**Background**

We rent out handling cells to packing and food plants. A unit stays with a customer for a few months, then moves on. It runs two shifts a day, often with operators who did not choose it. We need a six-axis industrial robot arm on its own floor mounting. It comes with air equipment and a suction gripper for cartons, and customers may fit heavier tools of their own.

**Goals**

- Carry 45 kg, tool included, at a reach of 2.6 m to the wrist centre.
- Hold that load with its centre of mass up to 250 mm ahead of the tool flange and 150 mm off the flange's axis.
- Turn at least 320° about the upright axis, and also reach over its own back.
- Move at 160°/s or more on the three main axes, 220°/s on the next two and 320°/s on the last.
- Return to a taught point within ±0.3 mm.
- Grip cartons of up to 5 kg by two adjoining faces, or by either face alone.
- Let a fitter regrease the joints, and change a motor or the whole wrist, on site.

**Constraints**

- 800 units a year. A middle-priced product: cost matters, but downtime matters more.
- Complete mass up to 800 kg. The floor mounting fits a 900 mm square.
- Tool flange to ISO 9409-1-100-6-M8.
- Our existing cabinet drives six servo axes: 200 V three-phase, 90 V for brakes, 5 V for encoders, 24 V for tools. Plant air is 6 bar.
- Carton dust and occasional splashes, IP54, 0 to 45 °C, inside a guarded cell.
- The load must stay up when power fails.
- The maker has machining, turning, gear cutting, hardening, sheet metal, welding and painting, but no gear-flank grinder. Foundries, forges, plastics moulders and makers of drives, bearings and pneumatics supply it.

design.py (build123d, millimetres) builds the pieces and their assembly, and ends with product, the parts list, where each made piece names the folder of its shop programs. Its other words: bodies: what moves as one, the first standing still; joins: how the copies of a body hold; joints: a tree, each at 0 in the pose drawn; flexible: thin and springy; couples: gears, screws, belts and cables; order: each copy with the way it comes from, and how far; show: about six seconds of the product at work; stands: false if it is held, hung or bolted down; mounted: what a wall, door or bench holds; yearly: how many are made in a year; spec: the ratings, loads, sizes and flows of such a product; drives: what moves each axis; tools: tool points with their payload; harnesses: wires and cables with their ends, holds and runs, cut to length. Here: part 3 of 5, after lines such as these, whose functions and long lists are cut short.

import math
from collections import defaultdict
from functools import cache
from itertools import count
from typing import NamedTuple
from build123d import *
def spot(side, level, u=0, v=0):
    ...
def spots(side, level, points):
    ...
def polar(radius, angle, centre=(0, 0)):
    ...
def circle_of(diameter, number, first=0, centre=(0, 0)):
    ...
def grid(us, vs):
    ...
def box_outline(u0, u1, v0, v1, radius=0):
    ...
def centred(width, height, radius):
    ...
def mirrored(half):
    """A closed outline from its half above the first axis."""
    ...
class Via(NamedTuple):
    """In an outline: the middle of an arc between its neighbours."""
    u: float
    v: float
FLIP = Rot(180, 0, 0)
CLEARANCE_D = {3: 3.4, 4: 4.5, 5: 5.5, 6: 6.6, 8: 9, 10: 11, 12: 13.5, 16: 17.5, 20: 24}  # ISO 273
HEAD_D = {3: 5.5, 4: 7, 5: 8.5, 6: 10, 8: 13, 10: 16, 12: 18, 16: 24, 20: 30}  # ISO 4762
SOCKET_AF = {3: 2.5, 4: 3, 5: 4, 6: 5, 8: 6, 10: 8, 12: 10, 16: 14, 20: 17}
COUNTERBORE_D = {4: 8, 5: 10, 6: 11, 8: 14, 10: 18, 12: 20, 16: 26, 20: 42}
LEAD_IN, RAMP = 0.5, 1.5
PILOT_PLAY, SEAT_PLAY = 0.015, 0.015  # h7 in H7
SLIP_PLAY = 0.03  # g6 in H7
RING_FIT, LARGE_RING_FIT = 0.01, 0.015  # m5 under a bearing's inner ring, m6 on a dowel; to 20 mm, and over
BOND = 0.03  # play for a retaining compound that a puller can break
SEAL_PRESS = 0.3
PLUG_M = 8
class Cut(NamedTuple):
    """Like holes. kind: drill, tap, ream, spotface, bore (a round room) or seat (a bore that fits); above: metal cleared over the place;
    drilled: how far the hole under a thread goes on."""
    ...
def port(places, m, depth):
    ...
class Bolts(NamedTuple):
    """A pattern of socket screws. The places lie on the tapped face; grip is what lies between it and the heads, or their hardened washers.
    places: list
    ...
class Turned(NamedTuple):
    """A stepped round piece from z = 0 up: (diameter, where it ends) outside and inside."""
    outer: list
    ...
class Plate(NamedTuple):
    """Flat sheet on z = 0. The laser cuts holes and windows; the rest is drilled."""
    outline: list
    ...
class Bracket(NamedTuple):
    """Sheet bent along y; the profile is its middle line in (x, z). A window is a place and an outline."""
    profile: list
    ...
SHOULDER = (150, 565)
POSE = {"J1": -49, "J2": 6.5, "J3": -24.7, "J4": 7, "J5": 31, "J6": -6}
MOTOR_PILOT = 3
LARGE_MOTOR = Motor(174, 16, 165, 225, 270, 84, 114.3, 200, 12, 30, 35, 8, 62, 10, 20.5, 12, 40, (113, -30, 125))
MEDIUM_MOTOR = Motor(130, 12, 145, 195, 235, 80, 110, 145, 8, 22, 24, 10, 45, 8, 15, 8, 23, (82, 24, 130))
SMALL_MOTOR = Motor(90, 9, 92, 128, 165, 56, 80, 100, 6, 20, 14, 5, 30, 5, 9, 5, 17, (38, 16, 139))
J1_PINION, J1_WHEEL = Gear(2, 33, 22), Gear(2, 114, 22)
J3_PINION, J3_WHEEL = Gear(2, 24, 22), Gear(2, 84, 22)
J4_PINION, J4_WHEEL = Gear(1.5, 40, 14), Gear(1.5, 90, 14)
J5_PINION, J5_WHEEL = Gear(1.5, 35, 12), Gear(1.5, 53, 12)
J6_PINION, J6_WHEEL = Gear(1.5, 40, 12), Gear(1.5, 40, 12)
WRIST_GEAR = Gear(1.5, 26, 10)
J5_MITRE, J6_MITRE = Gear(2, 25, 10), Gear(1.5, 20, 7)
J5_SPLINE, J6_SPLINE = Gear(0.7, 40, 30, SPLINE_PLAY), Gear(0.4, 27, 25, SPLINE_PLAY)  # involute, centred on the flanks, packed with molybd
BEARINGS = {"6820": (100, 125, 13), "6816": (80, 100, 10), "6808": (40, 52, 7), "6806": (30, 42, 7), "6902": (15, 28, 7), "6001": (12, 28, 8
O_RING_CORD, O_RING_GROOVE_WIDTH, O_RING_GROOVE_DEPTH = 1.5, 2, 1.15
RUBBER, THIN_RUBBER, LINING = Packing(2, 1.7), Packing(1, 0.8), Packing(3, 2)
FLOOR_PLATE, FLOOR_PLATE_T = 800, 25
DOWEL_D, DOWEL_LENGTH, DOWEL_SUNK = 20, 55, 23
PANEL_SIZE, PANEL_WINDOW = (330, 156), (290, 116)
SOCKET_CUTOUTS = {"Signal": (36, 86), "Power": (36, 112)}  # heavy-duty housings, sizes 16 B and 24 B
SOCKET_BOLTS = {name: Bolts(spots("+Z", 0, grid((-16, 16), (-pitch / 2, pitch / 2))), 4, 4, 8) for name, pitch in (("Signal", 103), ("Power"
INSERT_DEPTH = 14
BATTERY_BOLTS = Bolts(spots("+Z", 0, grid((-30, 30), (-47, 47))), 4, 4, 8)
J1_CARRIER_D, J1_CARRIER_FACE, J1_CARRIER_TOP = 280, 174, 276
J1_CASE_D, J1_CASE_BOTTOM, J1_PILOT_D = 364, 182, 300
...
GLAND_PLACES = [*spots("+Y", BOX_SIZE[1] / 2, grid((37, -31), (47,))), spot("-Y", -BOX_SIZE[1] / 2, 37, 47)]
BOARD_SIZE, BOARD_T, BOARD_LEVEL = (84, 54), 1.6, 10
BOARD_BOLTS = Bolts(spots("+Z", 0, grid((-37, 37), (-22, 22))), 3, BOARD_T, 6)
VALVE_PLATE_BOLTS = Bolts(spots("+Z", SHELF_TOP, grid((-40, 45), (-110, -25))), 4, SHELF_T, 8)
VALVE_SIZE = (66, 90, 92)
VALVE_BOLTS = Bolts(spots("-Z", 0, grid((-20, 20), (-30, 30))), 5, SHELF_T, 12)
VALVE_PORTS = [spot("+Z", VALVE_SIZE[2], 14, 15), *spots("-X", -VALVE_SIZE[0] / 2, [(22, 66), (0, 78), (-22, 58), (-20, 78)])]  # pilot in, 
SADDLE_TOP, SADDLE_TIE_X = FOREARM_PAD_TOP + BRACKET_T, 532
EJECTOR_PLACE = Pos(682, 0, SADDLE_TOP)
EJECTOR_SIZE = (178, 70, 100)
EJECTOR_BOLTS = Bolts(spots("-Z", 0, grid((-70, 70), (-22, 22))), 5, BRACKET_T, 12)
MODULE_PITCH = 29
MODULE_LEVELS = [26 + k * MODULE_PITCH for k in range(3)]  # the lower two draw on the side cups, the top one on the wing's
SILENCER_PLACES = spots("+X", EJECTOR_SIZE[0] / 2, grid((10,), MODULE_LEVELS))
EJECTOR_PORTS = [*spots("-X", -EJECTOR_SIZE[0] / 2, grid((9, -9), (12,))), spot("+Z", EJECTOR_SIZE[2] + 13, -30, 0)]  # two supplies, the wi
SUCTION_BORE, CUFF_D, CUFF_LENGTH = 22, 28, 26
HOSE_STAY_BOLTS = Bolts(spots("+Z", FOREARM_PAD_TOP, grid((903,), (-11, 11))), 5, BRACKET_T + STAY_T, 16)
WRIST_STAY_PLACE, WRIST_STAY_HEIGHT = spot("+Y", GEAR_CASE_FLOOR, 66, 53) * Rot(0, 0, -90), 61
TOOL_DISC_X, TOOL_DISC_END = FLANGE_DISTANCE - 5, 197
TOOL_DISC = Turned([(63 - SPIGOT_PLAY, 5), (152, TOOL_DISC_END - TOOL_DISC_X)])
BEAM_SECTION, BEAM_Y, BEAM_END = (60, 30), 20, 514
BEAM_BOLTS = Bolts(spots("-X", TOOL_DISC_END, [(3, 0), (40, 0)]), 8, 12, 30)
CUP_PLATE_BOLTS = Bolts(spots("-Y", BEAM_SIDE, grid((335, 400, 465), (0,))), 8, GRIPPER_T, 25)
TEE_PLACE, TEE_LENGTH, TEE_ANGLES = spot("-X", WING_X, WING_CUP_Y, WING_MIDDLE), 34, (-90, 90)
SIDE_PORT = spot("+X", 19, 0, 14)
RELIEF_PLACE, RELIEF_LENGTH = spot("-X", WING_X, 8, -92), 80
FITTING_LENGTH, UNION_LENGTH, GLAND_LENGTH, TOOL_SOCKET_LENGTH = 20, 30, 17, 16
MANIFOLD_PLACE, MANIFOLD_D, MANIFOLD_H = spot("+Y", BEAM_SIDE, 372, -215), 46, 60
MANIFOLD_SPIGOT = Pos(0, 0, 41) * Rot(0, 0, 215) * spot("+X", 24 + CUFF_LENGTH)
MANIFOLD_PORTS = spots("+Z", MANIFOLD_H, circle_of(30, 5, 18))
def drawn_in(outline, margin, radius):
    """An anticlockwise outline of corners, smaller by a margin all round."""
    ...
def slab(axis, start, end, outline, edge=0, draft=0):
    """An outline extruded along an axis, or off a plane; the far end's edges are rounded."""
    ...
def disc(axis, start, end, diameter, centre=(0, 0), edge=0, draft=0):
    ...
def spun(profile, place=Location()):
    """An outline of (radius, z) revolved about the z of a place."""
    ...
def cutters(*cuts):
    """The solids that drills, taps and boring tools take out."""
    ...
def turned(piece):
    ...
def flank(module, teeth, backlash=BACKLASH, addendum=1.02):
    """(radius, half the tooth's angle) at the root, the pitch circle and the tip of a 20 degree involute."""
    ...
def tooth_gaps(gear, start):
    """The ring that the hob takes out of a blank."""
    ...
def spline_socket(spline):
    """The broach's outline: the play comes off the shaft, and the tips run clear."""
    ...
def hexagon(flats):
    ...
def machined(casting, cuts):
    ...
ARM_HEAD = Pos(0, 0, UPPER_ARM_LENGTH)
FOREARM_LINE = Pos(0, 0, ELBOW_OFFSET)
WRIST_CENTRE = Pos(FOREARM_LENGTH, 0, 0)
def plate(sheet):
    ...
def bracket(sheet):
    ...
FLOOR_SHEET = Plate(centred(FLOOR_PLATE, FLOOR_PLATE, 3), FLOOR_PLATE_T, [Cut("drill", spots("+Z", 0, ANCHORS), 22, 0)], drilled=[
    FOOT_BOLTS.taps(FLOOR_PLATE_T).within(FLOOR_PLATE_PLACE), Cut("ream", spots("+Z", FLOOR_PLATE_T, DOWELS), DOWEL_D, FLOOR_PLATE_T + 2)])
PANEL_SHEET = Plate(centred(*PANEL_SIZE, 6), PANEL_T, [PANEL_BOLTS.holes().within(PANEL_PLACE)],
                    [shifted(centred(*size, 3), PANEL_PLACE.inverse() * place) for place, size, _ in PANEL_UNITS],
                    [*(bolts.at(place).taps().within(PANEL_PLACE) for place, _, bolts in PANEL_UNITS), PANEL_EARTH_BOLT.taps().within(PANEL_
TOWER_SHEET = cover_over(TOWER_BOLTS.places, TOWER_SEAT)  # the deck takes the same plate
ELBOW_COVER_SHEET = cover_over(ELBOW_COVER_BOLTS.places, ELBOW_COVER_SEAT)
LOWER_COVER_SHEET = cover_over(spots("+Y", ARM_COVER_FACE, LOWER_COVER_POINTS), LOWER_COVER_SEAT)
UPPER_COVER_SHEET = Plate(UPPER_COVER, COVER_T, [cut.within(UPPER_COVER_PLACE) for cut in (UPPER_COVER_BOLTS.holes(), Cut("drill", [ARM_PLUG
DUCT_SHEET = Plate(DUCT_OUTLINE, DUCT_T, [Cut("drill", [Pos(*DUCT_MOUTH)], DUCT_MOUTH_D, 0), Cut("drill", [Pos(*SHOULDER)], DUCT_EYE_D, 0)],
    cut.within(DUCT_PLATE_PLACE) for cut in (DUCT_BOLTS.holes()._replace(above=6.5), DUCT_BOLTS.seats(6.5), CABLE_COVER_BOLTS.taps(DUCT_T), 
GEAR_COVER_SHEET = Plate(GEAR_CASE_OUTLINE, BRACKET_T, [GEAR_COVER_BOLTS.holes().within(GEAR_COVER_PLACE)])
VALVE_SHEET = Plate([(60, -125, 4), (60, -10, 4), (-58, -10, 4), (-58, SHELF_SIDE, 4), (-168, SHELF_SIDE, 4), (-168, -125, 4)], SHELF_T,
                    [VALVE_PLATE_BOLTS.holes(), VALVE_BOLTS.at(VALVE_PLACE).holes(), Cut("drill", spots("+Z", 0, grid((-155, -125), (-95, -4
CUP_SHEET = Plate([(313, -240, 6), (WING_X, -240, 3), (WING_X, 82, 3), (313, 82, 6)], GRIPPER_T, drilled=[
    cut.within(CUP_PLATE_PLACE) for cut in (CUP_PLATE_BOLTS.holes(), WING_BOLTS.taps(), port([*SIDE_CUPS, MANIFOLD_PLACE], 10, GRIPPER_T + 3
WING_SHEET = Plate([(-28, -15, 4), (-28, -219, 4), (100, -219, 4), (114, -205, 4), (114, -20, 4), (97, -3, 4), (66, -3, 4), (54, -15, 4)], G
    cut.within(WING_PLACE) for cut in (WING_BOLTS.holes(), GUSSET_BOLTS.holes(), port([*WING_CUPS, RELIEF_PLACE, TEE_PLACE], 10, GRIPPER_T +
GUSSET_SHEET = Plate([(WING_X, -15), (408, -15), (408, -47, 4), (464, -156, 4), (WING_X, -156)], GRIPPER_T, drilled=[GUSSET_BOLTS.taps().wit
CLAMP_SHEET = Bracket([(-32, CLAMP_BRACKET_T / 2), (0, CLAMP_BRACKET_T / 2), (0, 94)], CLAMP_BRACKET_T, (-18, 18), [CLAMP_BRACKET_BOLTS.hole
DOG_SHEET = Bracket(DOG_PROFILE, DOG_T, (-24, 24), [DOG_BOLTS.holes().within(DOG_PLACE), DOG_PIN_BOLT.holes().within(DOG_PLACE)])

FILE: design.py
SHELF_SHEET = Bracket([(-125, SHELF_T / 2), (SHELF_SIDE - SHELF_T / 2, SHELF_T / 2), (SHELF_SIDE - SHELF_T / 2, -65)], SHELF_T, (-126, 57),
                      [EQUIPMENT_BOLTS.holes().within(SHELF_PLACE), Cut("drill", spots("+X", SHELF_SIDE, grid((-98,), (-17, -46))), 6.6, SHELF_T)],
                      [(place, centred(SHELF_SQUARE, SHELF_SQUARE, 0.5)) for place in spots("+X", SHELF_SIDE, grid([SHELF_SQUARE_PITCH * k - 55 for k in range(6)], (-19, -39)))]
                      + [(spot("+Z", SHELF_T, -113, -85), centred(*TIE_SLOT[::-1], 1))],
                      [VALVE_PLATE_BOLTS.taps().within(SHELF_PLACE), BOX_BOLTS.at(BOX_PLACE).taps().within(SHELF_PLACE)])
SADDLE_PLACE = Pos(0, 0, FOREARM_PAD_TOP) * Rot(0, 0, -90)
SADDLE_SHEET = Bracket([(-53, -22), (-53, BRACKET_T / 2), (53, BRACKET_T / 2), (53, -22)], BRACKET_T, (522, 915),
                       [SADDLE_BOLTS.holes().within(SADDLE_PLACE), EJECTOR_BOLTS.at(EJECTOR_PLACE).holes().within(SADDLE_PLACE), HOSE_STAY_BOLTS.holes().within(SADDLE_PLACE)],
                       [(place, centred(*TIE_SLOT[::-1], 1)) for place in spots("+Z", BRACKET_T, grid((-9, 9), (SADDLE_TIE_X,)))])
HOSE_STAY_PLACE, HOSE_STAY_HEIGHT = Pos(882, 0, SADDLE_TOP), 67
HOSE_STAY_SHEET = Bracket([(32, STAY_T / 2), (0, STAY_T / 2), (0, HOSE_STAY_HEIGHT), (78, HOSE_STAY_HEIGHT)], STAY_T, (-20, 20), [HOSE_STAY_BOLTS.holes().within(HOSE_STAY_PLACE)],
                          [(place, centred(STAY_T, TIE_SLOT[0], 1)) for place in spots("+Z", HOSE_STAY_HEIGHT + STAY_T / 2, grid((42, 66), (0,)))])
WRIST_STAY_SHEET = Bracket([(-8, STAY_T / 2), (WRIST_STAY_HEIGHT, STAY_T / 2), (WRIST_STAY_HEIGHT, 30)], STAY_T, (-17, 17), [WRIST_STAY_BOLTS.holes().within(WRIST_STAY_PLACE)])


def make_floor_plate():
    return plate(FLOOR_SHEET)


def make_connector_panel():
    return plate(PANEL_SHEET)


def make_turret_plate():
    return plate(TOWER_SHEET)


def make_elbow_cover():
    return plate(ELBOW_COVER_SHEET)


def make_lower_arm_cover():
    return plate(LOWER_COVER_SHEET)


def make_upper_arm_cover():
    return plate(UPPER_COVER_SHEET)


def make_duct_plate():
    return plate(DUCT_SHEET)


def make_gear_cover():
    return plate(GEAR_COVER_SHEET)


def make_wrist_hose_stay():
    return bracket(WRIST_STAY_SHEET)


def make_valve_plate():
    return plate(VALVE_SHEET)


def make_cup_plate():
    return plate(CUP_SHEET)


def make_wing_plate():
    return plate(WING_SHEET)


def make_gusset():
    return plate(GUSSET_SHEET)


def make_clamp_bracket():
    return bracket(CLAMP_SHEET)


def make_dog_bracket():
    return bracket(DOG_SHEET)


def make_equipment_shelf():
    return bracket(SHELF_SHEET)


def make_saddle():
    return bracket(SADDLE_SHEET)


def make_forearm_hose_stay():
    return bracket(HOSE_STAY_SHEET)


def hood_gasket(seat, bolts, outline):
    return Plate(outline, THIN_RUBBER.free, [bolts.holes().within(seat)])


HOOD_SEATS = {"Seam": ELBOW_SEAM.location, "Back": spot("-Y", J3_MOTOR_FACE), "Front": spot("-X", WRIST_MOTOR_FACE)}
GASKETS = {
    "Panel": Plate(centred(*PANEL_SIZE, 6), RUBBER.free, PANEL_SHEET.holes, [centred(*PANEL_WINDOW, 8)]),
    "Shoulder": Plate(on_shoulder_seam(BUCKET), RUBBER.free, [SHOULDER_HOOD_BOLTS.holes().within(SHOULDER_SEAM.location)], [drawn_in(on_shoulder_seam(BUCKET), HOOD_BRIM + HOOD_WALL, 10)]),
    **{name: sheet._replace(thickness=LINING.free) for name, sheet in (("Turret plate", TOWER_SHEET), ("Elbow cover", ELBOW_COVER_SHEET), ("Lower cover", LOWER_COVER_SHEET), ("Upper cover", UPPER_COVER_SHEET))},
    "Seam": hood_gasket(HOOD_SEATS["Seam"], ELBOW_HOOD_BOLTS[0], [(ELBOW_SEAT_END, 68), (ELBOW_SEAT_END, ELBOW_SIDE), *ELBOW_RIM[2:4], *grid((-144, -66), (J3_MOTOR_FACE - THIN_RUBBER.fitted,)), (-60, 28, 10), (4, 68, 10)]),
    "Back": hood_gasket(HOOD_SEATS["Back"], ELBOW_HOOD_BOLTS[1], [(-222, 65), *ELBOW_BACK[1:4], (85, -126), (85, -102), (-66, -102, 10), (-155, -70, 10), (-190, -8, 10), (-199, 81)]),
    "Front": hood_gasket(HOOD_SEATS["Front"], ELBOW_HOOD_BOLTS[2], [(y, -z, *r) for y, z, *r in [(82, 300), *HOOD_FRONT, (J3_MOTOR_FACE, -102), (-199, -73, 6), (-199, 84, 6), (-121, 289, 6), (82, 289)]]),
}


def make_gasket(name):
    return plate(GASKETS[name])


BEAM_PLACE = Pos(TOOL_DISC_END, BEAM_Y, 0)
BEAM_CUTS = [BEAM_BOLTS.taps().within(BEAM_PLACE), CUP_PLATE_BOLTS.taps().within(BEAM_PLACE)]


def make_gripper_beam():
    return machined(slab("X", 0, BEAM_END - TOOL_DISC_END, centred(*BEAM_SECTION, 0)), BEAM_CUTS)


def make_valve_board():
    return plate(Plate(centred(*BOARD_SIZE, 0), BOARD_T, [BOARD_BOLTS.holes()._replace(d=3.2)]))

# ---- Turned pieces


def pinion_blank(gear, motor, teeth_from):
    """teeth_from: from the motor's face. The bore ends just past the shaft, so that the end screw clamps."""
    hub, bore_end, start = 2 * motor.shaft_d - 8 * (motor.shaft_d > 20), motor.shaft_end - motor.shoulder + 1, teeth_from - motor.shoulder
    end = start + gear.width
    return Turned([(hub, start), (gear.tip_d, end)] + [(hub, bore_end)] * (bore_end > end), [(motor.shaft_d, bore_end)] + [(motor.shaft_d + 6, end)] * (end > bore_end))


J1_GEAR_FROM, J3_GEAR_FROM = 24, 28  # from the motor's face
PINIONS = {"J1": (J1_PINION, MEDIUM_MOTOR, J1_GEAR_FROM), "J3": (J3_PINION, MEDIUM_MOTOR, J3_GEAR_FROM), "J4": (J4_PINION, SMALL_MOTOR, J4_GEAR_X - WRIST_MOTOR_FACE),
           "J5": (J5_PINION, SMALL_MOTOR, J5_GEAR_X - WRIST_MOTOR_FACE), "J6": (J6_PINION, SMALL_MOTOR, J6_GEAR_X - WRIST_MOTOR_FACE)}
KEYWAY_PLAY = 0.3  # DIN 6885


def keyway(motor, start, end, play=0):
    return slab("Z", start, end, box_outline(0, motor.key_top + KEYWAY_PLAY, -(motor.key + play) / 2, (motor.key + play) / 2))


def pinion(gear, motor, teeth_from):
    blank = pinion_blank(gear, motor, teeth_from)
    with BuildPart() as part:
        add(turned(blank))
        add([tooth_gaps(gear, blank.outer[0][1]), keyway(motor, 0, blank.length)], mode=Mode.SUBTRACT)
    return part.part


def make_j1_pinion():
    return pinion(*PINIONS["J1"])


def make_j3_pinion():
    return pinion(*PINIONS["J3"])


def make_j4_pinion():
    return pinion(*PINIONS["J4"])


def make_j5_pinion():
    return pinion(*PINIONS["J5"])


def make_j6_pinion():
    return pinion(*PINIONS["J6"])


def make_j1_cable_pipe():
    return turned(J1_PIPE)


def make_j3_cable_pipe():
    return turned(J3_PIPE)


DOG_PIN_PLACE = DOG_PIN_BOLT.places[0] * FLIP
DOG_PIN_CUTS = [DOG_PIN_BOLT.taps().within(DOG_PIN_PLACE)]


def make_dog_pin():
    return machined(turned(DOG_PIN), DOG_PIN_CUTS)


ADAPTER_PLACE = spot("+X", ADAPTER_START)
ADAPTER_CUTS = [cut.within(ADAPTER_PLACE) for cut in (J4_CARRIER_BOLTS.holes(), ROOT_BOLTS.taps())]


def make_forearm_adapter():
    return machined(turned(ADAPTER), ADAPTER_CUTS)


def groove(shaft_d, end):
    """For a circlip that bears toward +z at end."""
    d, _, width, _ = CIRCLIPS[shaft_d]
    return spun(box_outline(d / 2, shaft_d, end - width, end))


def mitre_flat(gear, start, end, play=BOND):
    bore, flat = MITRE_HUBS[gear][:2]
    return slab("Z", start, end, box_outline(flat - play, bore, -bore, bore))


def gear_shaft(blank, wheel, wheel_start, spline):
    with BuildPart() as shaft:
        add(turned(blank))
        add([tooth_gaps(wheel, wheel_start), tooth_gaps(spline, blank.length - spline.width)], mode=Mode.SUBTRACT)
    return shaft.part


def make_j5_gear_shaft():
    return gear_shaft(J5_GEAR_SHAFT, J5_WHEEL, 0, J5_SPLINE)


def make_j6_gear_shaft():
    return gear_shaft(J6_GEAR_SHAFT, J6_WHEEL, J6_GEAR_SHAFT.outer[1][1], J6_SPLINE)


def drive_tube(size):
    r, bore, length, funnel = size.d / 2, size.d / 2 - size.wall, size.length, size.funnel
    with BuildPart() as tube:
        add(spun([(bore + funnel, 0), (r, 0), (r, length), (bore + funnel, length), (bore, length - funnel), (bore, funnel)]))
        add([disc("Z", start, start + size.groove_end - size.socket, size.groove_d) for start in (size.socket, length - size.groove_end)], mode=Mode.SUBTRACT)
        add([slab("Z", start, start + size.socket, Face(spline_socket(size.spline))) for start in (0, length - size.socket)], mode=Mode.SUBTRACT)
    return tube.part


def make_j5_drive_tube():
    return drive_tube(OUTER_TUBE)


def make_j6_drive_tube():
    return drive_tube(INNER_TUBE)


END_WASHERS = {4: (14, 1.2), 5: (18, 2), 8: (28, 3)}  # outside, thickness
J6_STUB_TAP = Cut("tap", [Pos(0, 0, J6_STUB.length)], 4, 10)
CROSS_SHAFT_TAPS = J6_STUB_TAP._replace(places=[FLIP, Pos(0, 0, CROSS_SHAFT.length)])
SIDE_KEY_PLACE = Plane((SIDE_KEY_FLOOR, 0, SIDE_KEY_Y - CROSS_SHAFT_Y), (0, 0, 1), (1, 0, 0)).location


def wrist_shaft(blank, spline, groove_end, gear, *taps):
    with BuildPart() as shaft:
        add(turned(blank))
        add([tooth_gaps(spline, 0), groove(round(blank.outer[2][0]), groove_end), mitre_flat(gear, blank.outer[-2][1], blank.length), *cutters(*taps)], mode=Mode.SUBTRACT)
    return shaft.part


def make_j5_wrist_shaft():
    return wrist_shaft(J5_STUB, J5_SPLINE, J5_STUB_GROOVE, J5_MITRE)


def make_j6_wrist_shaft():
    return wrist_shaft(J6_STUB, J6_SPLINE, J6_STUB_GROOVE, J6_MITRE, J6_STUB_TAP)


def make_parallel_key():
    with BuildPart() as key:
        with BuildSketch():
            SlotOverall(SIDE_KEY_LENGTH, SIDE_KEY)
        extrude(amount=SIDE_KEY)
    return key.part


def make_cross_shaft():
    with BuildPart() as shaft:
        add(turned(CROSS_SHAFT))
        add([SIDE_KEY_PLACE * make_parallel_key(), mitre_flat(J6_MITRE, 0, CROSS_SHAFT.outer[0][1]), *cutters(CROSS_SHAFT_TAPS)], mode=Mode.SUBTRACT)
    return shaft.part


def make_bearing_spacer():
    return turned(BEARING_SPACER)


SIDE_KEYWAY_TOP = SIDE_KEY_FLOOR + SIDE_KEY + KEYWAY_PLAY


def make_side_gear():
    with BuildPart() as gear:
        add(turned(SIDE_GEAR))
        add([tooth_gaps(WRIST_GEAR, SIDE_GEAR.outer[0][1]), slab("Z", 0, SIDE_GEAR.length, box_outline(0, SIDE_KEYWAY_TOP, -SIDE_KEY / 2, SIDE_KEY / 2))], mode=Mode.SUBTRACT)
    return gear.part


def make_idler_gear():
    with BuildPart() as gear:
        add(turned(IDLER_GEAR))
        add(tooth_gaps(WRIST_GEAR, 0), mode=Mode.SUBTRACT)
    return gear.part


def make_idler_pin():
    with BuildPart() as pin:
        add(turned(IDLER_PIN))
        add(groove(12, IDLER_GROOVE), mode=Mode.SUBTRACT)
    return pin.part


CARTRIDGE_PLACE = spot("+X", CARTRIDGE_X)
WRIST_CARTRIDGE_CUTS = [cut.within(CARTRIDGE_PLACE) for cut in (CARTRIDGE_BOLTS.seats(CARTRIDGE_FLANGE_T - CARTRIDGE_BOLTS.grip), CARTRIDGE_BOLTS.holes(), JACKING_TAPS)]


def make_wrist_cartridge():
    return machined(turned(WRIST_CARTRIDGE), WRIST_CARTRIDGE_CUTS)


def make_head_cartridge():
    return turned(HEAD_CARTRIDGE)


J5_CAP_PLACE = spot("-Y", J5_FLANGE_END)
J5_CAP_CUTS = [J5_CASE_BOLTS.holes()._replace(depth=7).within(J5_CAP_PLACE)]


def make_j5_cap():
    return machined(turned(J5_CAP), J5_CAP_CUTS)


TOOL_FLANGE_PLACE = spot("+X", TOOL_FLANGE_X)
TOOL_FLANGE_CUTS = [cut.within(TOOL_FLANGE_PLACE) for cut in (J6_CARRIER_BOLTS.seats(9), J6_CARRIER_BOLTS.holes(), TOOL_BOLTS.taps(TOOL_FLANGE.length), Cut("ream", [TOOL_DOWEL], 8, 11))]


def make_tool_flange():
    return machined(turned(TOOL_FLANGE), TOOL_FLANGE_CUTS)


TOOL_DISC_PLACE = spot("+X", TOOL_DISC_X)
TOOL_DISC_CUTS = [cut.within(TOOL_DISC_PLACE) for cut in (TOOL_BOLTS.seats(10), TOOL_BOLTS.holes(), BEAM_BOLTS.seats(15), BEAM_BOLTS.holes(), Cut("ream", [TOOL_DOWEL * FLIP], 8, 11))]


def make_tool_disc():
    return machined(turned(TOOL_DISC), TOOL_DISC_CUTS)


# ---- Bought parts


@cache
def make_screw(m, length):
    head, tip = HEAD_D[m] / 2, min(0.12 * m, 0.6)
    with BuildPart() as screw:
        add(spun([(0, -length), (m / 2 - tip, -length), (m / 2, tip - length), (m / 2, 0), (head, 0), (head, 0.9 * m), (head - 0.09 * m, m), (0, m)]))
        add(slab("Z", 0.45 * m, m, hexagon(SOCKET_AF[m])), mode=Mode.SUBTRACT)
    return screw.part


@cache
def make_ring(bore, outside, thickness):
    return spun(box_outline(bore / 2, outside / 2, 0, thickness))


def make_countersunk_screw(m, length):
    with BuildPart() as screw:
        add(spun([(0, -length), (0.4 * m, -length), (m / 2, 0.1 * m - length), (m / 2, (m - SUNK_HEAD_D) / 2), (SUNK_HEAD_D / 2, 0), (0, 0)]))
        add(slab("Z", -0.45 * m, 0, hexagon(SOCKET_AF[m - 1])), mode=Mode.SUBTRACT)
    return screw.part


def make_button_screw(m, length):
    head, top = BUTTON_HEAD_D / 2, BUTTON_HEAD_H
    with BuildPart() as screw:
        add(spun([(0, -length), (0.4 * m, -length), (m / 2, 0.1 * m - length), (m / 2, 0), (head, 0), (head, 0.25 * top), Via(0.8 * head, 0.7 * top), (0.5 * head, top), (0, top)]))
        add(slab("Z", top - 0.35 * m, top, hexagon(SOCKET_AF[m - 1])), mode=Mode.SUBTRACT)
    return screw.part


def make_set_screw(m, length):
    with BuildPart() as screw:
        add(spun([(0, -length), (0.38 * m, -length), (m / 2, 0.12 * m - length), (m / 2, 0), (0, 0)]))
        add(slab("Z", -0.4 * m, 0, hexagon(m / 2)), mode=Mode.SUBTRACT)
    return screw.part


def make_wave_washer():
    *diameters, thickness = WAVE_WASHER
    wave = (WAVE_WASHER_HEIGHT - thickness) / 2
    rims = [Edge.make_spline([(*polar(d / 2, angle), wave + polar(wave, 3 * angle)[0]) for angle in range(0, 360, 10)], periodic=True) for d in diameters]
    with BuildPart() as washer:
        extrude(Face.make_surface_from_curves(*rims), thickness, dir=(0, 0, 1))
    return washer.part


def make_dowel(d, length):
    return turned(Turned([(d + RING_FIT, length)]))


def make_base_dowel():
    return machined(make_dowel(DOWEL_D, DOWEL_LENGTH), [Cut("tap", [Pos(0, 0, DOWEL_LENGTH)], 10, 18)])


def make_circlip(shaft_d):
    bore, thickness, _, outside = CIRCLIPS[shaft_d]
    with BuildPart() as clip:
        add(make_ring(bore, outside, thickness))
        add(slab("Z", 0, thickness, box_outline(0, outside, -1, 1)), mode=Mode.SUBTRACT)
    return clip.part


def make_bearing_ring(name, outer):
    """The outer ring is drawn with its seals and its row of balls, which runs in the inner ring's race"""
    bore, outside, width = BEARINGS[name]
    r, seat = bore / 2 + 0.16 * (outside - bore) + RUNNING * outer, outside / 2 if outer else bore / 2
    return spun([(seat, 0), (r, 0), (r, 0.3 * width), Via(r - 0.07 * (outside - bore), width / 2), (r, 0.7 * width), (r, width), (seat, width)])


def make_lip_seal(shaft_d, outside, width):
    r, room = (shaft_d - SEAL_PRESS) / 2, (outside - shaft_d) / 2 + SEAL_PRESS
    case = [(0.93, 0), (1, 0.1), (1, 0.9), (0.93, 1), (0.72, 1), (0.72, 0.28)]
    lip = [(0.3, 0.28), (0.3, 0.95), (0.23, 0.95), (0, 0.72), (0.2, 0.28), (0.22, 0)]
    return spun([(r + a * room, b * width) for a, b in case] + [(r + a * width, b * width) for a, b in lip])


def make_v_ring():
    r, lip = (V_RING_D - SEAL_PRESS) / 2, V_RING_WIDTH + SEAL_PRESS
    return spun([(r, 0), (r + 4, 0), (r + 5, 5), (r + 1.5, 5), (r + 7, lip - 1), (r + 6.5, lip), (r, 6)])


def make_cable_bush():
    r = DUCT_EYE_D / 2
    return spun([(r - 4, -2, 3), (r + 4, -2, 1), (r + 4, 0), (r, 0), (r, DUCT_T), (r - 4, DUCT_T, 3.5)])


def make_anchor():
    return turned(Turned([(20, FLOOR_PLATE_T + 34)]))  # the 130 mm in the concrete is left off


def make_anchor_nut():
    with BuildPart() as nut:
        add(slab("Z", 0, 18, hexagon(30)))
        add(spun([(10, 0), (15, 0), (17.5, 2), (17.5, 16), (15, 18), (10, 18)]), mode=Mode.INTERSECT)
    return nut.part


def make_lock_nut():
    with BuildPart() as nut:
        add([slab("Z", 0, 4.7, hexagon(8)), disc("Z", 0, 6.2, 7.5, edge=0.5)])
        add(disc("Z", 0, 6.2, 5), mode=Mode.SUBTRACT)
    return nut.part


def make_eye_bolt():
    with BuildPart() as eye:  # DIN 580 M12
        add(spun([(0, -20.5), (6, -20.5), (6, 0), (15, 0), (15, 4.5), (4, 10), (0, 10)]))
        with Locations(Location((0, 0, 26), (90, 0, 0))):
            Torus(21, 6)
    return eye.part


def make_buffer():
    return spun([(0, -16), (6, -16), (6, 0), (BUFFER_D / 2, 0), (BUFFER_D / 2, BUFFER_H, 3), (0, BUFFER_H)])


def make_stop_pad():
    head, hole = SUNK_HEAD_D / 2, CLEARANCE_D[STOP_PAD_BOLTS.m] / 2
    countersink = [(0, 0), (hole, 0), (hole, STOP_PAD_BACK - head + hole), (head, STOP_PAD_BACK), (head, STOP_PAD[2]), (0, STOP_PAD[2])]
    with BuildPart() as pad:
        add(slab("Z", 0, STOP_PAD[2], centred(*STOP_PAD[:2], 2), edge=1))
        add([spun(countersink, place) for place in STOP_PAD_BOLTS.places], mode=Mode.SUBTRACT)
    return pad.part


COLLAR_PLUGS = {10: (8, 14), 12: (12, 17)}  # DIN 908: thread's length, collar


def make_grease_plug(m):
    length, collar_d = COLLAR_PLUGS[m]
    with BuildPart() as plug:
        add([disc("Z", 0, -length, m), disc("Z", 0, 3, collar_d)])
        add(slab("Z", -2, 3, hexagon(m / 2)), mode=Mode.SUBTRACT)
    return plug.part


def make_flush_plug():
    with BuildPart() as plug:  # DIN 906
        add(disc("Z", 0, -PLUG_M, PLUG_M))
        add(slab("Z", -4, 0, hexagon(PLUG_M / 2)), mode=Mode.SUBTRACT)
    return plug.part


def make_grease_nipple():
    with BuildPart() as nipple:  # DIN 71412 A
        add([spun([(0, -5.5), (PLUG_M / 2, -5.5), (PLUG_M / 2, 0), (3, 3), (2.45, 4.4), (2.45, 5.8), (3.25, 6.8), (3.25, 7.9), (1.6, 10.5), (0, 10.5)]), slab("Z", 0, 3, hexagon(9))])
        add(disc("Z", -5.5, 3, 2.5), mode=Mode.SUBTRACT)
    return nipple.part


def octagon(square, corner):
    a, b = square / 2, square / 2 - corner
    return mirrored([(a, b), (b, a), (-b, a), (-a, b)])


def rotor_profile(motor, play):
    """Shaft, magnets, brake disc and the encoder's hub."""
    shaft, magnets, disc_r = motor.shaft_d / 2 + 3 + play / 20, 0.25 * motor.square + play, 0.33 * motor.square + play
    start, end, brake = motor.flange + 16 - play, motor.stator_end - 22 + play, motor.stator_end + 8
    return [(0, -motor.shoulder), (shaft, -motor.shoulder), (shaft, start), (magnets, start), (magnets, end), (shaft, end), (shaft, brake - play / 5), (disc_r, brake - play / 5),
            (disc_r, brake + 5 + play / 5), (shaft, brake + 5 + play / 5), (shaft, motor.brake_end + 12 + play), (0, motor.brake_end + 12 + play)]


def o_ring_groove(diameter, place):
    return spun(box_outline((diameter - PILOT_PLAY) / 2, diameter / 2 + O_RING_GROOVE_WIDTH, -O_RING_GROOVE_DEPTH, 0), place)


def make_o_ring(diameter):
    """On the floor of its groove, before the joint face at z = 0 squeezes it."""
    with BuildPart() as ring:
        with Locations((0, 0, O_RING_CORD / 2 - O_RING_GROOVE_DEPTH)):
            Torus((diameter + O_RING_CORD) / 2, O_RING_CORD / 2)
    return ring.part


def make_motor_stator(motor):
    with BuildPart() as stator:
        add(slab("Z", 0, motor.flange, octagon(motor.square, 0.06 * motor.square)))
        add(slab("Z", 0, motor.stator_end, octagon(motor.square, 0.32 * motor.square)))
        add(disc("Z", 0, -MOTOR_PILOT, motor.pilot_d - PILOT_PLAY))
        (x, y, z), m = motor.power_at, motor.power_m
        if z < motor.stator_end:
            add([slab("X", 0.3 * motor.square, x + m / 2 + 1, box_outline(y - m / 2 - 1, y + m / 2 + 1, z - 1.7 * m, z - 0.6 * m, 3), edge=2), disc("Z", z - m, z, m, (x, y))])
        add([spun(rotor_profile(motor, 1)), o_ring_groove(motor.pilot_d, FLIP), *cutters(motor.bolts().holes())], mode=Mode.SUBTRACT)
    return stator.part


def make_motor_brake(motor):
    with BuildPart() as brake:
        add(slab("Z", motor.stator_end, motor.brake_end, octagon(motor.square, 0.32 * motor.square), edge=2))
        add(spun(rotor_profile(motor, 1)), mode=Mode.SUBTRACT)
    return brake.part


def make_motor_encoder(motor):
    """The red cap with the encoder's socket; on the small motor it has the power socket too."""
    with BuildPart() as cap:
        add(disc("Z", motor.brake_end, motor.length, motor.cap_d, edge=6, draft=3))
        for m, mouth in motor.sockets():
            if mouth.position.Z > motor.brake_end:
                add(disc(Plane(mouth), motor.brake_end - mouth.position.Z, 0, m))
        if motor is SMALL_MOTOR:
            add(slab("Z", motor.brake_end, motor.brake_end + 3, box_outline(0, motor.power_at[0], -motor.power_at[1], motor.power_at[1])))
        add(spun(rotor_profile(motor, 1)), mode=Mode.SUBTRACT)
    return cap.part


def make_motor_rotor(motor):
    with BuildPart() as rotor:
        add([spun(rotor_profile(motor, 0)), disc("Z", 0, -motor.shaft_end, motor.shaft_d, edge=LEAD_IN)])
        add(slab("Z", -motor.shoulder - 3, 2 - motor.shaft_end, box_outline(0, motor.key_top, -motor.key / 2, motor.key / 2)))
        add(cutters(shaft_end_tap(motor)), mode=Mode.SUBTRACT)
    return rotor.part


def shaft_end_tap(motor):
    return Cut("tap", [spot("-Z", -motor.shaft_end)], motor.end_m, 2.4 * motor.end_m)


# Reducers come with the flanges and ratios that the robot's maker orders
# They lie along z, at the levels that they have in their links. Their cranks, discs, main bearings and output seals are not drawn
RUNNING, COLLAR_SUNK, COLLAR_RISE = 0.05, 10, 3
INPUTS = {"J1": (100, 240, J1_CARRIER_TOP), "J2": (50, J2_CARRIER_BACK, 71), "J3": (80, 62, 92), "J4": (50, 190, 235), "J5": (33, 52, 102), "J6": (15, 104, 140)}  # diameter, from, to
CASE_RINGS = {"J1": [(J1_PILOT_D, spot("+Z", TURRET_BOTTOM))], "J2": [(J2_PILOT_D, spot("-Z", J2_SEAT_Y))], "J3": [(J3_PILOT_D, spot("-Z", J3_SEAT_Y))], "J4": [(J4_PILOT_D, spot("-Z", NOSE_END))],
              "J5": [(J5_PILOT_D, spot("-Z", -J5_SEAT_Y)), (J5_PILOT_D, spot("+Z", -J5_FLANGE_END))], "J6": [(J6_PILOT_D, spot("-Z", J6_SEAT_X))]}
GREASE_HOLE_D = 7
J2_GREASE_HOLE = spot("+Z", J2_CARRIER_FACE, J2_GREASE_AT[0], -J2_GREASE_AT[1])
J3_GREASE_HOLE = spot("+Z", J3_CARRIER_FACE, J3_GREASE_AT[0], -J3_GREASE_AT[1])
CARRIER_RINGS = {"J1": [(86, spot("-Z", J1_CARRIER_FACE)), (12, J1_DRAIN_HOLE * FLIP)], "J2": [(10, J2_GREASE_HOLE)], "J3": [(66, spot("+Z", J3_CARRIER_FACE)), (10, J3_GREASE_HOLE)],
                 "J4": [(66, spot("+Z", J4_CARRIER_FACE))], "J5": [(72, spot("-Z", -J5_CARRIER_FACE))], "J6": []}


def reducer_case(joint, carrier_d, steps, cuts):
    """steps: (diameter, from, to)"""
    outside = [(d / 2, z) for d, start, end in steps for z in (start, end)]
    with BuildPart() as case:
        add(spun([(carrier_d / 2 + RUNNING, steps[0][1]), *outside, (carrier_d / 2 + RUNNING, steps[-1][2])]))
        add([*cutters(*cuts), *(o_ring_groove(*ring) for ring in CASE_RINGS[joint])], mode=Mode.SUBTRACT)
    return case.part


def collar(input_d, level, play=0):
    return spun(box_outline(input_d / 2 - 1, input_d / 2 + COLLAR_RISE + play, level - play, level + 6 + play))


def reducer_carrier(joint, diameter, start, end, bore):
    input_d, input_from, input_to = INPUTS[joint]
    with BuildPart() as carrier:
        add(spun(box_outline(bore / 2, (diameter - PILOT_PLAY) / 2, start, end)))
        if joint == "J2":
            add(disc("Z", input_from, input_to, input_d + 2), mode=Mode.SUBTRACT)
        else:
            add([disc("Z", input_from, input_to, input_d + 2 * RUNNING), collar(input_d, input_from + COLLAR_SUNK, RUNNING)], mode=Mode.SUBTRACT)
        add([*cutters(*CARRIER_TAPS[joint]), *(o_ring_groove(*ring) for ring in CARRIER_RINGS[joint])], mode=Mode.SUBTRACT)
    return carrier.part


def input_collar(joint, origin=0):
    return collar(INPUTS[joint][0], INPUTS[joint][1] + COLLAR_SUNK - origin)


def centre_gear(joint, gear, level, profile):
    with BuildPart() as wheel:
        add([spun(profile), input_collar(joint)])
        add(spun(box_outline(max(r for r, _ in profile) - 1, gear.tip_d / 2, level, level + gear.width)))
        add(tooth_gaps(gear, level), mode=Mode.SUBTRACT)
    return wheel.part


J2_AXIS, ALONG_Y, AGAINST_Y, ALONG_X = spot("+Y", 0, *SHOULDER), spot("+Y", 0), spot("-Y", 0), spot("+X", 0)
CARRIER_TAPS = {"J1": [J1_CARRIER_BOLTS.taps()], "J2": [bolts.taps().within(ALONG_Y) for bolts in (HUB_SMALL_BOLTS, HUB_LARGE_BOLTS)], "J3": [J3_CARRIER_BOLTS.taps().within(ALONG_Y)],
                "J4": [J4_CARRIER_BOLTS.taps().within(ALONG_X)], "J5": [J5_CARRIER_BOLTS.taps().within(AGAINST_Y)], "J6": [cut.within(ALONG_X) for cut in (J6_CARRIER_BOLTS.taps(), J6_ANVIL_PORT)]}


def make_j1_reducer_case():
    return reducer_case("J1", J1_CARRIER_D, [(J1_CASE_D, J1_CASE_BOTTOM, TURRET_BOTTOM), (J1_PILOT_D - PILOT_PLAY, TURRET_BOTTOM, J1_CARRIER_TOP)], [J1_CASE_BOLTS.holes(), J1_CASE_BOLTS.seats(20)])


def make_j1_reducer_carrier():
    """The seat of the centre gear's lower bearing is open to the top. The grease's way between its discs and bearings is drawn as a plain hole"""
    input_d, input_from, _ = INPUTS["J1"]
    seat = Cut("seat", [spot("+Z", J1_CARRIER_TOP)], input_d + 2 * (COLLAR_RISE + RUNNING), J1_CARRIER_TOP - input_from - COLLAR_SUNK)
    return machined(reducer_carrier("J1", J1_CARRIER_D, J1_CARRIER_FACE, J1_CARRIER_TOP, 82), [seat, Cut("drill", [J1_DRAIN_HOLE * FLIP], J1_DRAIN_D, J1_CARRIER_TOP - J1_CARRIER_FACE + 2)])

def make_j1_centre_gear():
    """It comes loose with the reducer, and stands on its lower end while the 6820 is pressed on. In use it rests on the carrier's shoulder, and the 6820 keeps it from rising."""
    return centre_gear("J1", J1_WHEEL, J1_MOTOR_FACE - J1_GEAR_FROM - J1_WHEEL.width, [(42, 242), (50, 242), (50, 290), (54, 290), (54, J1_BEARING_LEVEL),
                       (50 + LARGE_RING_FIT, J1_BEARING_LEVEL), (50 + LARGE_RING_FIT, 333 - RAMP), (50 - LEAD_IN, 333), (42, 333)])


def make_j2_reducer_case():
    return reducer_case("J2", J2_CARRIER_D, [(J2_PILOT_D - PILOT_PLAY, 42, J2_SEAT_Y), (J2_CASE_D, J2_SEAT_Y, J2_FLANGE_END), (J2_PILOT_D, J2_FLANGE_END, HUB_BACK - 2)], [J2_CASE_BOLTS.holes().within(J2_AXIS)])


def make_j2_reducer_carrier():
    """The grease's way between its discs and bearings is drawn as a plain hole"""
    return machined(reducer_carrier("J2", J2_CARRIER_D, J2_CARRIER_BACK, J2_CARRIER_FACE, 0), [Cut("drill", [J2_GREASE_HOLE], GREASE_HOLE_D, J2_CARRIER_FACE - J2_CARRIER_BACK + 2)])


J2_INPUT_BORE_END, J2_INPUT_WEB = LARGE_MOTOR.shaft_end - LARGE_MOTOR.shoulder + 1, 12
J2_INPUT_GEAR = Turned([(INPUTS["J2"][0], 80)], [(LARGE_MOTOR.shaft_d + SLIP_PLAY, J2_INPUT_BORE_END), (CLEARANCE_D[LARGE_MOTOR.end_m], J2_INPUT_BORE_END + J2_INPUT_WEB), (COUNTERBORE_D[LARGE_MOTOR.end_m], 80)])
J2_END_BOLT = Bolts([Pos(0, 0, J2_INPUT_BORE_END)], LARGE_MOTOR.end_m, J2_INPUT_WEB, 35)


def make_j2_input_gear():
    """It comes loose with the reducer, and rides on the motor's shaft; the end screw clamps it against the shoulder. Its teeth are not drawn"""
    with BuildPart() as gear:
        add(turned(J2_INPUT_GEAR))
        add(keyway(LARGE_MOTOR, 0, J2_INPUT_BORE_END, SLIP_PLAY), mode=Mode.SUBTRACT)
    return gear.part


def make_j3_reducer_case():
    return reducer_case("J3", J3_CARRIER_D, [(J3_PILOT_D - PILOT_PLAY, 76, J3_SEAT_Y), (J3_CASE_D, J3_SEAT_Y, J3_FLANGE_END), (J3_PILOT_D, J3_FLANGE_END, HEAD_BACK - 3)], [J3_CASE_BOLTS.holes().within(ALONG_Y)])


def make_j3_reducer_carrier():
    return machined(reducer_carrier("J3", J3_CARRIER_D, 62, J3_CARRIER_FACE, 62), [Cut("drill", [J3_GREASE_HOLE], GREASE_HOLE_D, 80)])


def make_j3_centre_gear():
    return centre_gear("J3", J3_WHEEL, J3_MOTOR_FACE + J3_GEAR_FROM, [(32, 10), (40 - LEAD_IN, 10), (40 + LARGE_RING_FIT, 10 + RAMP), (40 + LARGE_RING_FIT, J3_BEARING_LEVEL),
                       (43, J3_BEARING_LEVEL), (43, 48), (40, 48), (40, 90), (32, 90)])


def make_j4_reducer_case():
    return reducer_case("J4", J4_CARRIER_D, [(J4_PILOT_D - PILOT_PLAY, 195, NOSE_END), (J4_CASE_D, NOSE_END, J4_CASE_END)], [J4_CASE_BOLTS.holes().within(ALONG_X), J4_CASE_BOLTS.seats(9).within(ALONG_X)])


def make_j4_reducer_carrier():
    return reducer_carrier("J4", J4_CARRIER_D, 190, J4_CARRIER_FACE, 37)


def make_j4_centre_gear():
    _, seat, width = BEARINGS["6806"]
    return centre_gear("J4", J4_WHEEL, J4_GEAR_X, [(seat / 2, J4_GEAR_X), (25, J4_GEAR_X), (25, 233), (18.5, 233), (18.5, J4_GEAR_X + width), (seat / 2, J4_GEAR_X + width)])


def make_j5_reducer_case():
    pilot = J5_PILOT_D - PILOT_PLAY
    return reducer_case("J5", J5_CARRIER_D, [(pilot, 56, -J5_SEAT_Y), (J5_CASE_D, -J5_SEAT_Y, -J5_FLANGE_END), (pilot, -J5_FLANGE_END, 110)], [J5_CASE_BOLTS.holes().within(AGAINST_Y)])


def make_j5_reducer_carrier():
    return reducer_carrier("J5", J5_CARRIER_D, -J5_CARRIER_FACE, 102, 0)


def input_shaft(gear, diameter, start, end, *rings):
    """From the apex of its mitre gear."""
    bore, shoulder = MITRE_HUBS[gear][0], MITRE_HUBS[gear][4] + SHIM_T
    with BuildPart() as shaft:
        add([disc("Z", shoulder, start, bore + (RING_FIT if bore < 20 else LARGE_RING_FIT), edge=LEAD_IN), disc("Z", shoulder, end, diameter), *rings])
        add(mitre_flat(gear, start, shoulder), mode=Mode.SUBTRACT)
    return shaft.part


def make_j5_reducer_input():
    return input_shaft(J5_MITRE, 33, 22, 108, input_collar("J5"), disc("Z", 104, 110, J5_CARRIER_D - 2))  # the disc is the room of its spur stage


def make_j6_reducer_case():
    pilot = J6_PILOT_D - PILOT_PLAY
    return reducer_case("J6", J6_CARRIER_D, [(pilot, 104, J6_SEAT_X), (J6_CASE_D, J6_SEAT_X, J6_FLANGE_END), (pilot, J6_FLANGE_END, TOOL_FLANGE_X - 2)], [J6_CASE_BOLTS.holes().within(ALONG_X)])


def make_j6_reducer_carrier():
    return reducer_carrier("J6", J6_CARRIER_D, 104, J6_CARRIER_FACE, 0)


J6_INPUT_TAP = J6_STUB_TAP._replace(places=[spot("-Z", CROSS_SHAFT_Y)])


def make_j6_reducer_input():
    return machined(input_shaft(J6_MITRE, 15, CROSS_SHAFT_Y, 60, input_collar("J6", FRONT_SHAFT_X)), [J6_INPUT_TAP])


def make_mitre_gear(gear):
    """The apex of its cones is the origin; the teeth follow the spur gear of its back cone."""
    bore, flat, hub, front, back = MITRE_HUBS[gear]
    pitch_r, lean = gear.module * gear.teeth / 2, math.sqrt(0.5)
    half = [((r * lean) / (2 * pitch_r - r * lean), 0.97 * angle / lean) for r, angle in flank(gear.module, gear.teeth / lean)]
    slopes = [polar(slope, 360 * k / gear.teeth + side * angle) for k in range(gear.teeth) for side in (-1, 1) for slope, angle in half[::-side]]
    heel, toe, rise = 2 * pitch_r, 2 * pitch_r - gear.width / lean, 1.5 * gear.module
    with BuildPart() as mitre:
        loft([Plane.XY.offset(z) * Face(Wire.make_polygon([(x * z, y * z) for x, y in slopes])) for z in (0.5 * pitch_r, 1.3 * pitch_r)], ruled=True)
        add(spun([(0, front), (toe - front, front), (toe / 2 + rise, toe / 2 - rise), (pitch_r + rise, pitch_r - rise), (heel - pitch_r - rise, pitch_r + rise), (0, pitch_r + rise)]), mode=Mode.INTERSECT)
        add(disc("Z", pitch_r, back, hub))
        add(disc("Z", 0, back, bore) - mitre_flat(gear, 0, back, play=0), mode=Mode.SUBTRACT)
        if gear is J5_MITRE:
            add(cutters(MITRE_SET_SCREW), mode=Mode.SUBTRACT)
    return mitre.part


def make_panel_socket(name):
    (width, length), bolts = SOCKET_CUTOUTS[name], SOCKET_BOLTS[name]
    with BuildPart() as socket:
        add([slab("Z", 0, bolts.grip, centred(width + 8, length + 28, 4)), slab("Z", 0, 28, centred(width + 6, length + 6, 4)), slab("Z", -INSERT_DEPTH, 0, centred(width - 2, length - 4, 3))])
        add([slab("Z", 12, 28, centred(width, length, 3)), *cutters(bolts.holes())], mode=Mode.SUBTRACT)
    return socket.part


def make_battery_box():
    with BuildPart() as case:
        add([slab("Z", 0, BATTERY_BOLTS.grip, centred(84, 106, 5)), slab("Z", 0, 16, centred(80, 82, 8), edge=3), slab("Z", -56, 0, centred(74, 74, 6)), disc("Z", 16, 22, 20, edge=2)])
        add(cutters(BATTERY_BOLTS.holes()), mode=Mode.SUBTRACT)
    return case.part


BOX_TAPS = [LID_BOLTS.taps(), BOARD_BOLTS.at(Pos(0, 0, BOARD_LEVEL)).taps()]
GLAND_THREAD = 11
GLAND_TAPS = port(GLAND_PLACES, 20, GLAND_THREAD + 1)


def make_junction_box():
    length, width, height = BOX_SIZE
    with BuildPart() as case:
        add(slab("Z", 0, height, centred(length, width, 3)))
        add(slab("Z", BOX_WALL, height, centred(length - 2 * BOX_WALL, width - 2 * BOX_WALL, 1.5)), mode=Mode.SUBTRACT)
        add([slab(Plane(place), -14, 0, centred(14, 14, 2)) for place in LID_BOLTS.places])
        add([disc(Plane(place), 0, BOARD_LEVEL, 7) for place in BOARD_BOLTS.places])
        add([disc(Plane(place), -GLAND_THREAD, 0, 28) for place in GLAND_PLACES])
        add(cutters(BOX_BOLTS.holes(), *BOX_TAPS, GLAND_TAPS), mode=Mode.SUBTRACT)
    return case.part


def make_junction_box_lid():
    length, width, height = BOX_SIZE
    with BuildPart() as lid:
        add(slab("Z", height - 7, height + BOX_WALL, centred(length + 6, width + 6, 5), edge=1))
        add([slab("Z", height - 7, height, centred(length + 3, width + 3, 3.5)), *cutters(LID_BOLTS.holes())], mode=Mode.SUBTRACT)
    return lid.part


def fitting(m, stud, flats, collar, body_d, length, bore):
    """A threaded stud, a hexagon and a round body, bored through."""
    with BuildPart() as part:
        add([disc("Z", -stud, 0, m), slab("Z", 0, collar, hexagon(flats)), disc("Z", 0, length, body_d, edge=body_d / 8)])
        add(disc("Z", -stud, length, bore), mode=Mode.SUBTRACT)
    return part.part


def make_cable_gland():
    return fitting(20, GLAND_THREAD, 27, 10, 24, GLAND_LENGTH, 5.2)


def make_blind_gland():
    with BuildPart() as gland:
        add([make_cable_gland(), disc("Z", 2, GLAND_LENGTH - 1, 8)])
    return gland.part


def make_cup_tube_fitting():
    return fitting(10, 5, 13, 6, 11, FITTING_LENGTH, 4)


def make_push_in_fitting():
    return fitting(10, 5, 14, 6, 13, FITTING_LENGTH, 5)


def make_tool_socket():
    return fitting(16, TOOL_SOCKET_LENGTH, 24, 5, 18, TOOL_SOCKET_LENGTH, 3)


def make_hose_union():
    return fitting(16, AIR_OUTLET_BOSS, 22, 8, 22, UNION_LENGTH, 6)


def make_grommet():
    r = GROMMET_HOLE_D / 2
    return spun([(4.5, 2), (r + 1.5, 2, 1), (r + 1.5, 0), (r, 0), (r, -HOOD_WALL), (r + 1.5, -HOOD_WALL), (r + 1.5, -HOOD_WALL - 2, 1), (4.5, -HOOD_WALL - 2)])


def strainer(mouth):
    return Cut("bore", [mouth * Pos(*p) for p in circle_of(11.5, 4)], 7, CUFF_LENGTH + 14)


def hose_spigot(mouth, neck):
    r = SUCTION_BORE / 2
    return spun([(0, 0), (r - 1, 0), (r, -3), (r, -CUFF_LENGTH), (CUFF_D / 2, -CUFF_LENGTH), (CUFF_D / 2, -CUFF_LENGTH - neck), (0, -CUFF_LENGTH - neck)], mouth)


def make_hose_clamp():
    with BuildPart() as band:
        add([make_ring(CUFF_D - SEAL_PRESS, CUFF_D + 1.2, 9), disc("Y", -10, 10, 8, (CUFF_D / 2 + 4.2, 4.5))])
        add(slab(Plane(spot("+Y", 10, CUFF_D / 2 + 4.2, 4.5)), 0, 4, hexagon(7)))
    return band.part


def make_vacuum_manifold():
    with BuildPart() as manifold:
        add([disc("Z", -10, 0, 10), disc("Z", 0, MANIFOLD_H, MANIFOLD_D, edge=2), hose_spigot(MANIFOLD_SPIGOT, 12)])
        add([disc("Z", 6, MANIFOLD_H - 8, MANIFOLD_D - 8), *cutters(strainer(MANIFOLD_SPIGOT), Cut("bore", MANIFOLD_PORTS, 4, 12))], mode=Mode.SUBTRACT)
    return manifold.part


def side_outlets(length, bore, *angles):
    """A push-in fitting's body with ports to the side; bore: its diameter, from and to."""
    with BuildPart() as part:
        add([disc("Z", -5, 0, 10), slab("Z", 0, 6, hexagon(14)), disc("Z", 0, length, 13, edge=1.5), *(disc("X", 0, SIDE_PORT.position.X, 11, (0, SIDE_PORT.position.Z), edge=1).rotate(Axis.Z, angle) for angle in angles)])
        add([disc("Z", *bore[1:], bore[0]), *(disc("X", 0, SIDE_PORT.position.X, 4, (0, SIDE_PORT.position.Z)).rotate(Axis.Z, angle) for angle in angles)], mode=Mode.SUBTRACT)
    return part.part


def make_cup_elbow():
    return side_outlets(22, (5, -5, 18), 0)


def make_wing_tee():
    return side_outlets(TEE_LENGTH, (6, 10, TEE_LENGTH), *TEE_ANGLES)


AIR_COUPLER, AIR_COUPLER_LENGTH = Pos(0, 0, 24) * Rot(0, 68, 0), 110
AIR_INLET_NOSE = AIR_COUPLER * Pos(0, 0, AIR_COUPLER_LENGTH)
PLANT_AIR_NIPPLE = spot("-X", -34, 0, 24)


def make_air_inlet():
    with BuildPart() as inlet:
        add([disc("Z", -16, 0, 16), slab("Z", 0, 8, hexagon(24)), disc("Z", 0, 38, 22, edge=5), disc(Plane(PLANT_AIR_NIPPLE), -28, 0, 12, edge=1)])
        add(spun([(0, 0), (9, 0), (9, 16), (16, 16), (16, 36), (12, 36), (12, 48), (15, 48), (15, 98, 5), (10, AIR_COUPLER_LENGTH), (0, AIR_COUPLER_LENGTH)], AIR_COUPLER))
        add([disc("Z", 16, 31, 12), disc(Plane(PLANT_AIR_NIPPLE), -30, 0, 7.5), disc(Plane(AIR_COUPLER), 0, AIR_COUPLER_LENGTH, 8)], mode=Mode.SUBTRACT)
    return inlet.part


def make_p_clip(d, eye):
    with BuildPart() as clip:
        add([slab("Z", 0, CLIP_T, box_outline(-7, eye.position.X, -6, 6)), disc(Plane(eye), -6, 6, d + 3.8)])
        add([disc(Plane(eye), -14, 14, d), disc("Z", 0, CLIP_T, CLEARANCE_D[6])], mode=Mode.SUBTRACT)
    return clip.part


VALVE_TAPS = [VALVE_BOLTS.taps(), port(VALVE_PORTS, 10, 7)]


def make_valve():
    length, width, height = VALVE_SIZE
    with BuildPart() as valve:
        add([slab("Z", 0, 34, centred(length, width, 4), edge=2), slab("Z", 0, 40, centred(length - 8, width - 8, 4)), slab("Z", 38, height, centred(length, width, 8), edge=4)])
        add(spun([(0, 0), (23, 0), (23, 54, 2), (6, 54), (6, 62, 2), (0, 62)], spot("+Y", width / 2 - 2, -11, 72)))
        add(cutters(*VALVE_TAPS), mode=Mode.SUBTRACT)
    return valve.part


EJECTOR_TAPS = [EJECTOR_BOLTS.taps(), port(SILENCER_PLACES, 16, 12), port(EJECTOR_PORTS, 10, 7)]
VACUUM_BEND = Pos(5, 0, EJECTOR_SIZE[2] + 28)
VACUUM_PORT = VACUUM_BEND * Rot(0, 58, 0) * Pos(0, 0, 24 + CUFF_LENGTH)


def make_ejector():
    length, width, height = EJECTOR_SIZE
    with BuildPart() as ejector:
        add([slab("Z", 0, height, centred(length, width, 3), edge=2), slab("Z", height, height + 13, box_outline(-length / 2 - 2, 51, -width / 2, width / 2, 3), edge=2)])
        for seam in (level + MODULE_PITCH / 2 for level in MODULE_LEVELS[:2]):
            add([slab("Y", side * width / 2, side * (width / 2 - 1), box_outline(-length, length, seam - 0.5, seam + 0.5)) for side in (1, -1)], mode=Mode.SUBTRACT)
        add([slab(Plane(place), 0, -5, centred(5, 18, 2)) for place in spots("+Y", width / 2, grid((-40, 40), MODULE_LEVELS[:1]))], mode=Mode.SUBTRACT)
        add([disc(Plane(VACUUM_BEND), -16, 16, 32, edge=8), hose_spigot(VACUUM_PORT, 24)])
        add(cutters(*EJECTOR_TAPS, strainer(VACUUM_PORT), Cut("bore", spots("+Y", width / 2, grid((-66, -26), MODULE_LEVELS)), 13, 4)), mode=Mode.SUBTRACT)
    return ejector.part


def make_silencer():
    return spun([(4, -10), (8, -10), (8, 0), (14, 0), (14, 100, 3), (0, 100), (0, 94), (4, 94)])


def make_suction_cup():
    """Bellows and lip; the fitting is the unit's other part."""
    return spun([(9, 14), (21, 14), (24, 22), (18, 28), (29, 36), (29, 42), (26, 42), (14, 28), (20, 22), (9, 17)])


def make_cup_fitting():
    return spun([(2.5, -6), (5, -6), (5, 0), (12, 0), (12, 5), (20, 7), (21, 14), (2.5, 14)])


def make_vacuum_relief():
    return spun([(0, -8), (5, -8), (5, 0), (9, 0), (9, 38), (13, 38), (13, RELIEF_LENGTH, 1.5), (2.5, RELIEF_LENGTH), (2.5, 60), (0, 60)])



BASE = Pos(0, 0, FLOOR_PLATE_T) * Rot(0, 0, 180)
TURRET = BASE * Rot(0, 0, POSE["J1"])
ARM = TURRET * Pos(SHOULDER[0], 0, SHOULDER[1]) * Rot(0, POSE["J2"], 0)
ELBOW = ARM * ARM_HEAD * Rot(0, -POSE["J3"], 0)
GEARBOX = ELBOW * FOREARM_LINE
FOREARM = GEARBOX * Rot(POSE["J4"], 0, 0)
WRIST = FOREARM * WRIST_CENTRE
HAND = WRIST * Rot(0, -POSE["J5"], 0)
TOOL = HAND * Rot(POSE["J6"], 0, 0)
FRAME = {"base": BASE, "turret": TURRET, "upper arm": ARM, "elbow": ELBOW, "forearm": FOREARM, "hand": HAND, "tool": TOOL}

# ---- Assembly, step by step: each copy gets its place, its body and its way in

places, bodies, joins, hinges, couples = defaultdict(list), defaultdict(list, base=[]), [], {}, []


def point(place, *local):
    return [round(c, 4) for c in (place * Pos(*local or (0, 0, 0))).position]


def heading(place, *local):
    return [round(c, 7) for c in ((place * Pos(*local or (0, 0, 1))).position - place.position).normalized()]


def copy_of(name, body, place):
    places[name].append(place)
    bodies[body].append(f"{name}-{len(places[name])}")
    return bodies[body][-1]


def last(name):
    return f"{name}-{len(places[name])}"


def step(names, place, travel):
    """They come in along the z of a place; with a negative travel, from its back."""
    return {"put": names, "from": heading(place, 0, 0, travel), "travel": abs(travel)}


def put(name, body, where, travel, frame=None):
    where = [(frame or FRAME.get(body, Location())) * place for place in (where if isinstance(where, list) else [where])]
    return [step([copy_of(name, body, place) for place in where], where[0], travel)]


def screws(bolts, body, frame=None, bright=False, past=2):
    washers = put(f"Hardened washer M{bolts.m}", body, bolts.faces(), 10, frame) if bolts.washers else []
    return washers + put(f"{'Bright screw' if bright else 'Screw'} M{bolts.m}x{bolts.length}", body, bolts.heads(), bolts.length + past, frame)


def o_ring(ring, body, travel, frame=None):
    diameter, place = ring
    return put(f"O ring {round(diameter)}", body, place, travel, frame)


def singly(steps):
    return [{**s, "put": [name]} for s in steps for name in s["put"]]


def led_in(steps, frame, way_off):
    """The first step goes round a corner: its straight moves are given from its place outward."""
    return [{"put": steps[0]["put"], "path": [list((frame * Pos(*move)).position - frame.position) for move in way_off]}, *steps[1:]]


def unit(parts, place, travel):
    return [step([copy_of(*part) for part in parts], place, travel)]


def group(name, steps, place, travel):
    first = next(k for k, s in enumerate(steps) if "put" in s)
    return [{"group": name, "steps": [*steps[:first], {"put": steps[first]["put"]}, *steps[first + 1:]]}, step([f"@{name}"], place, travel)]
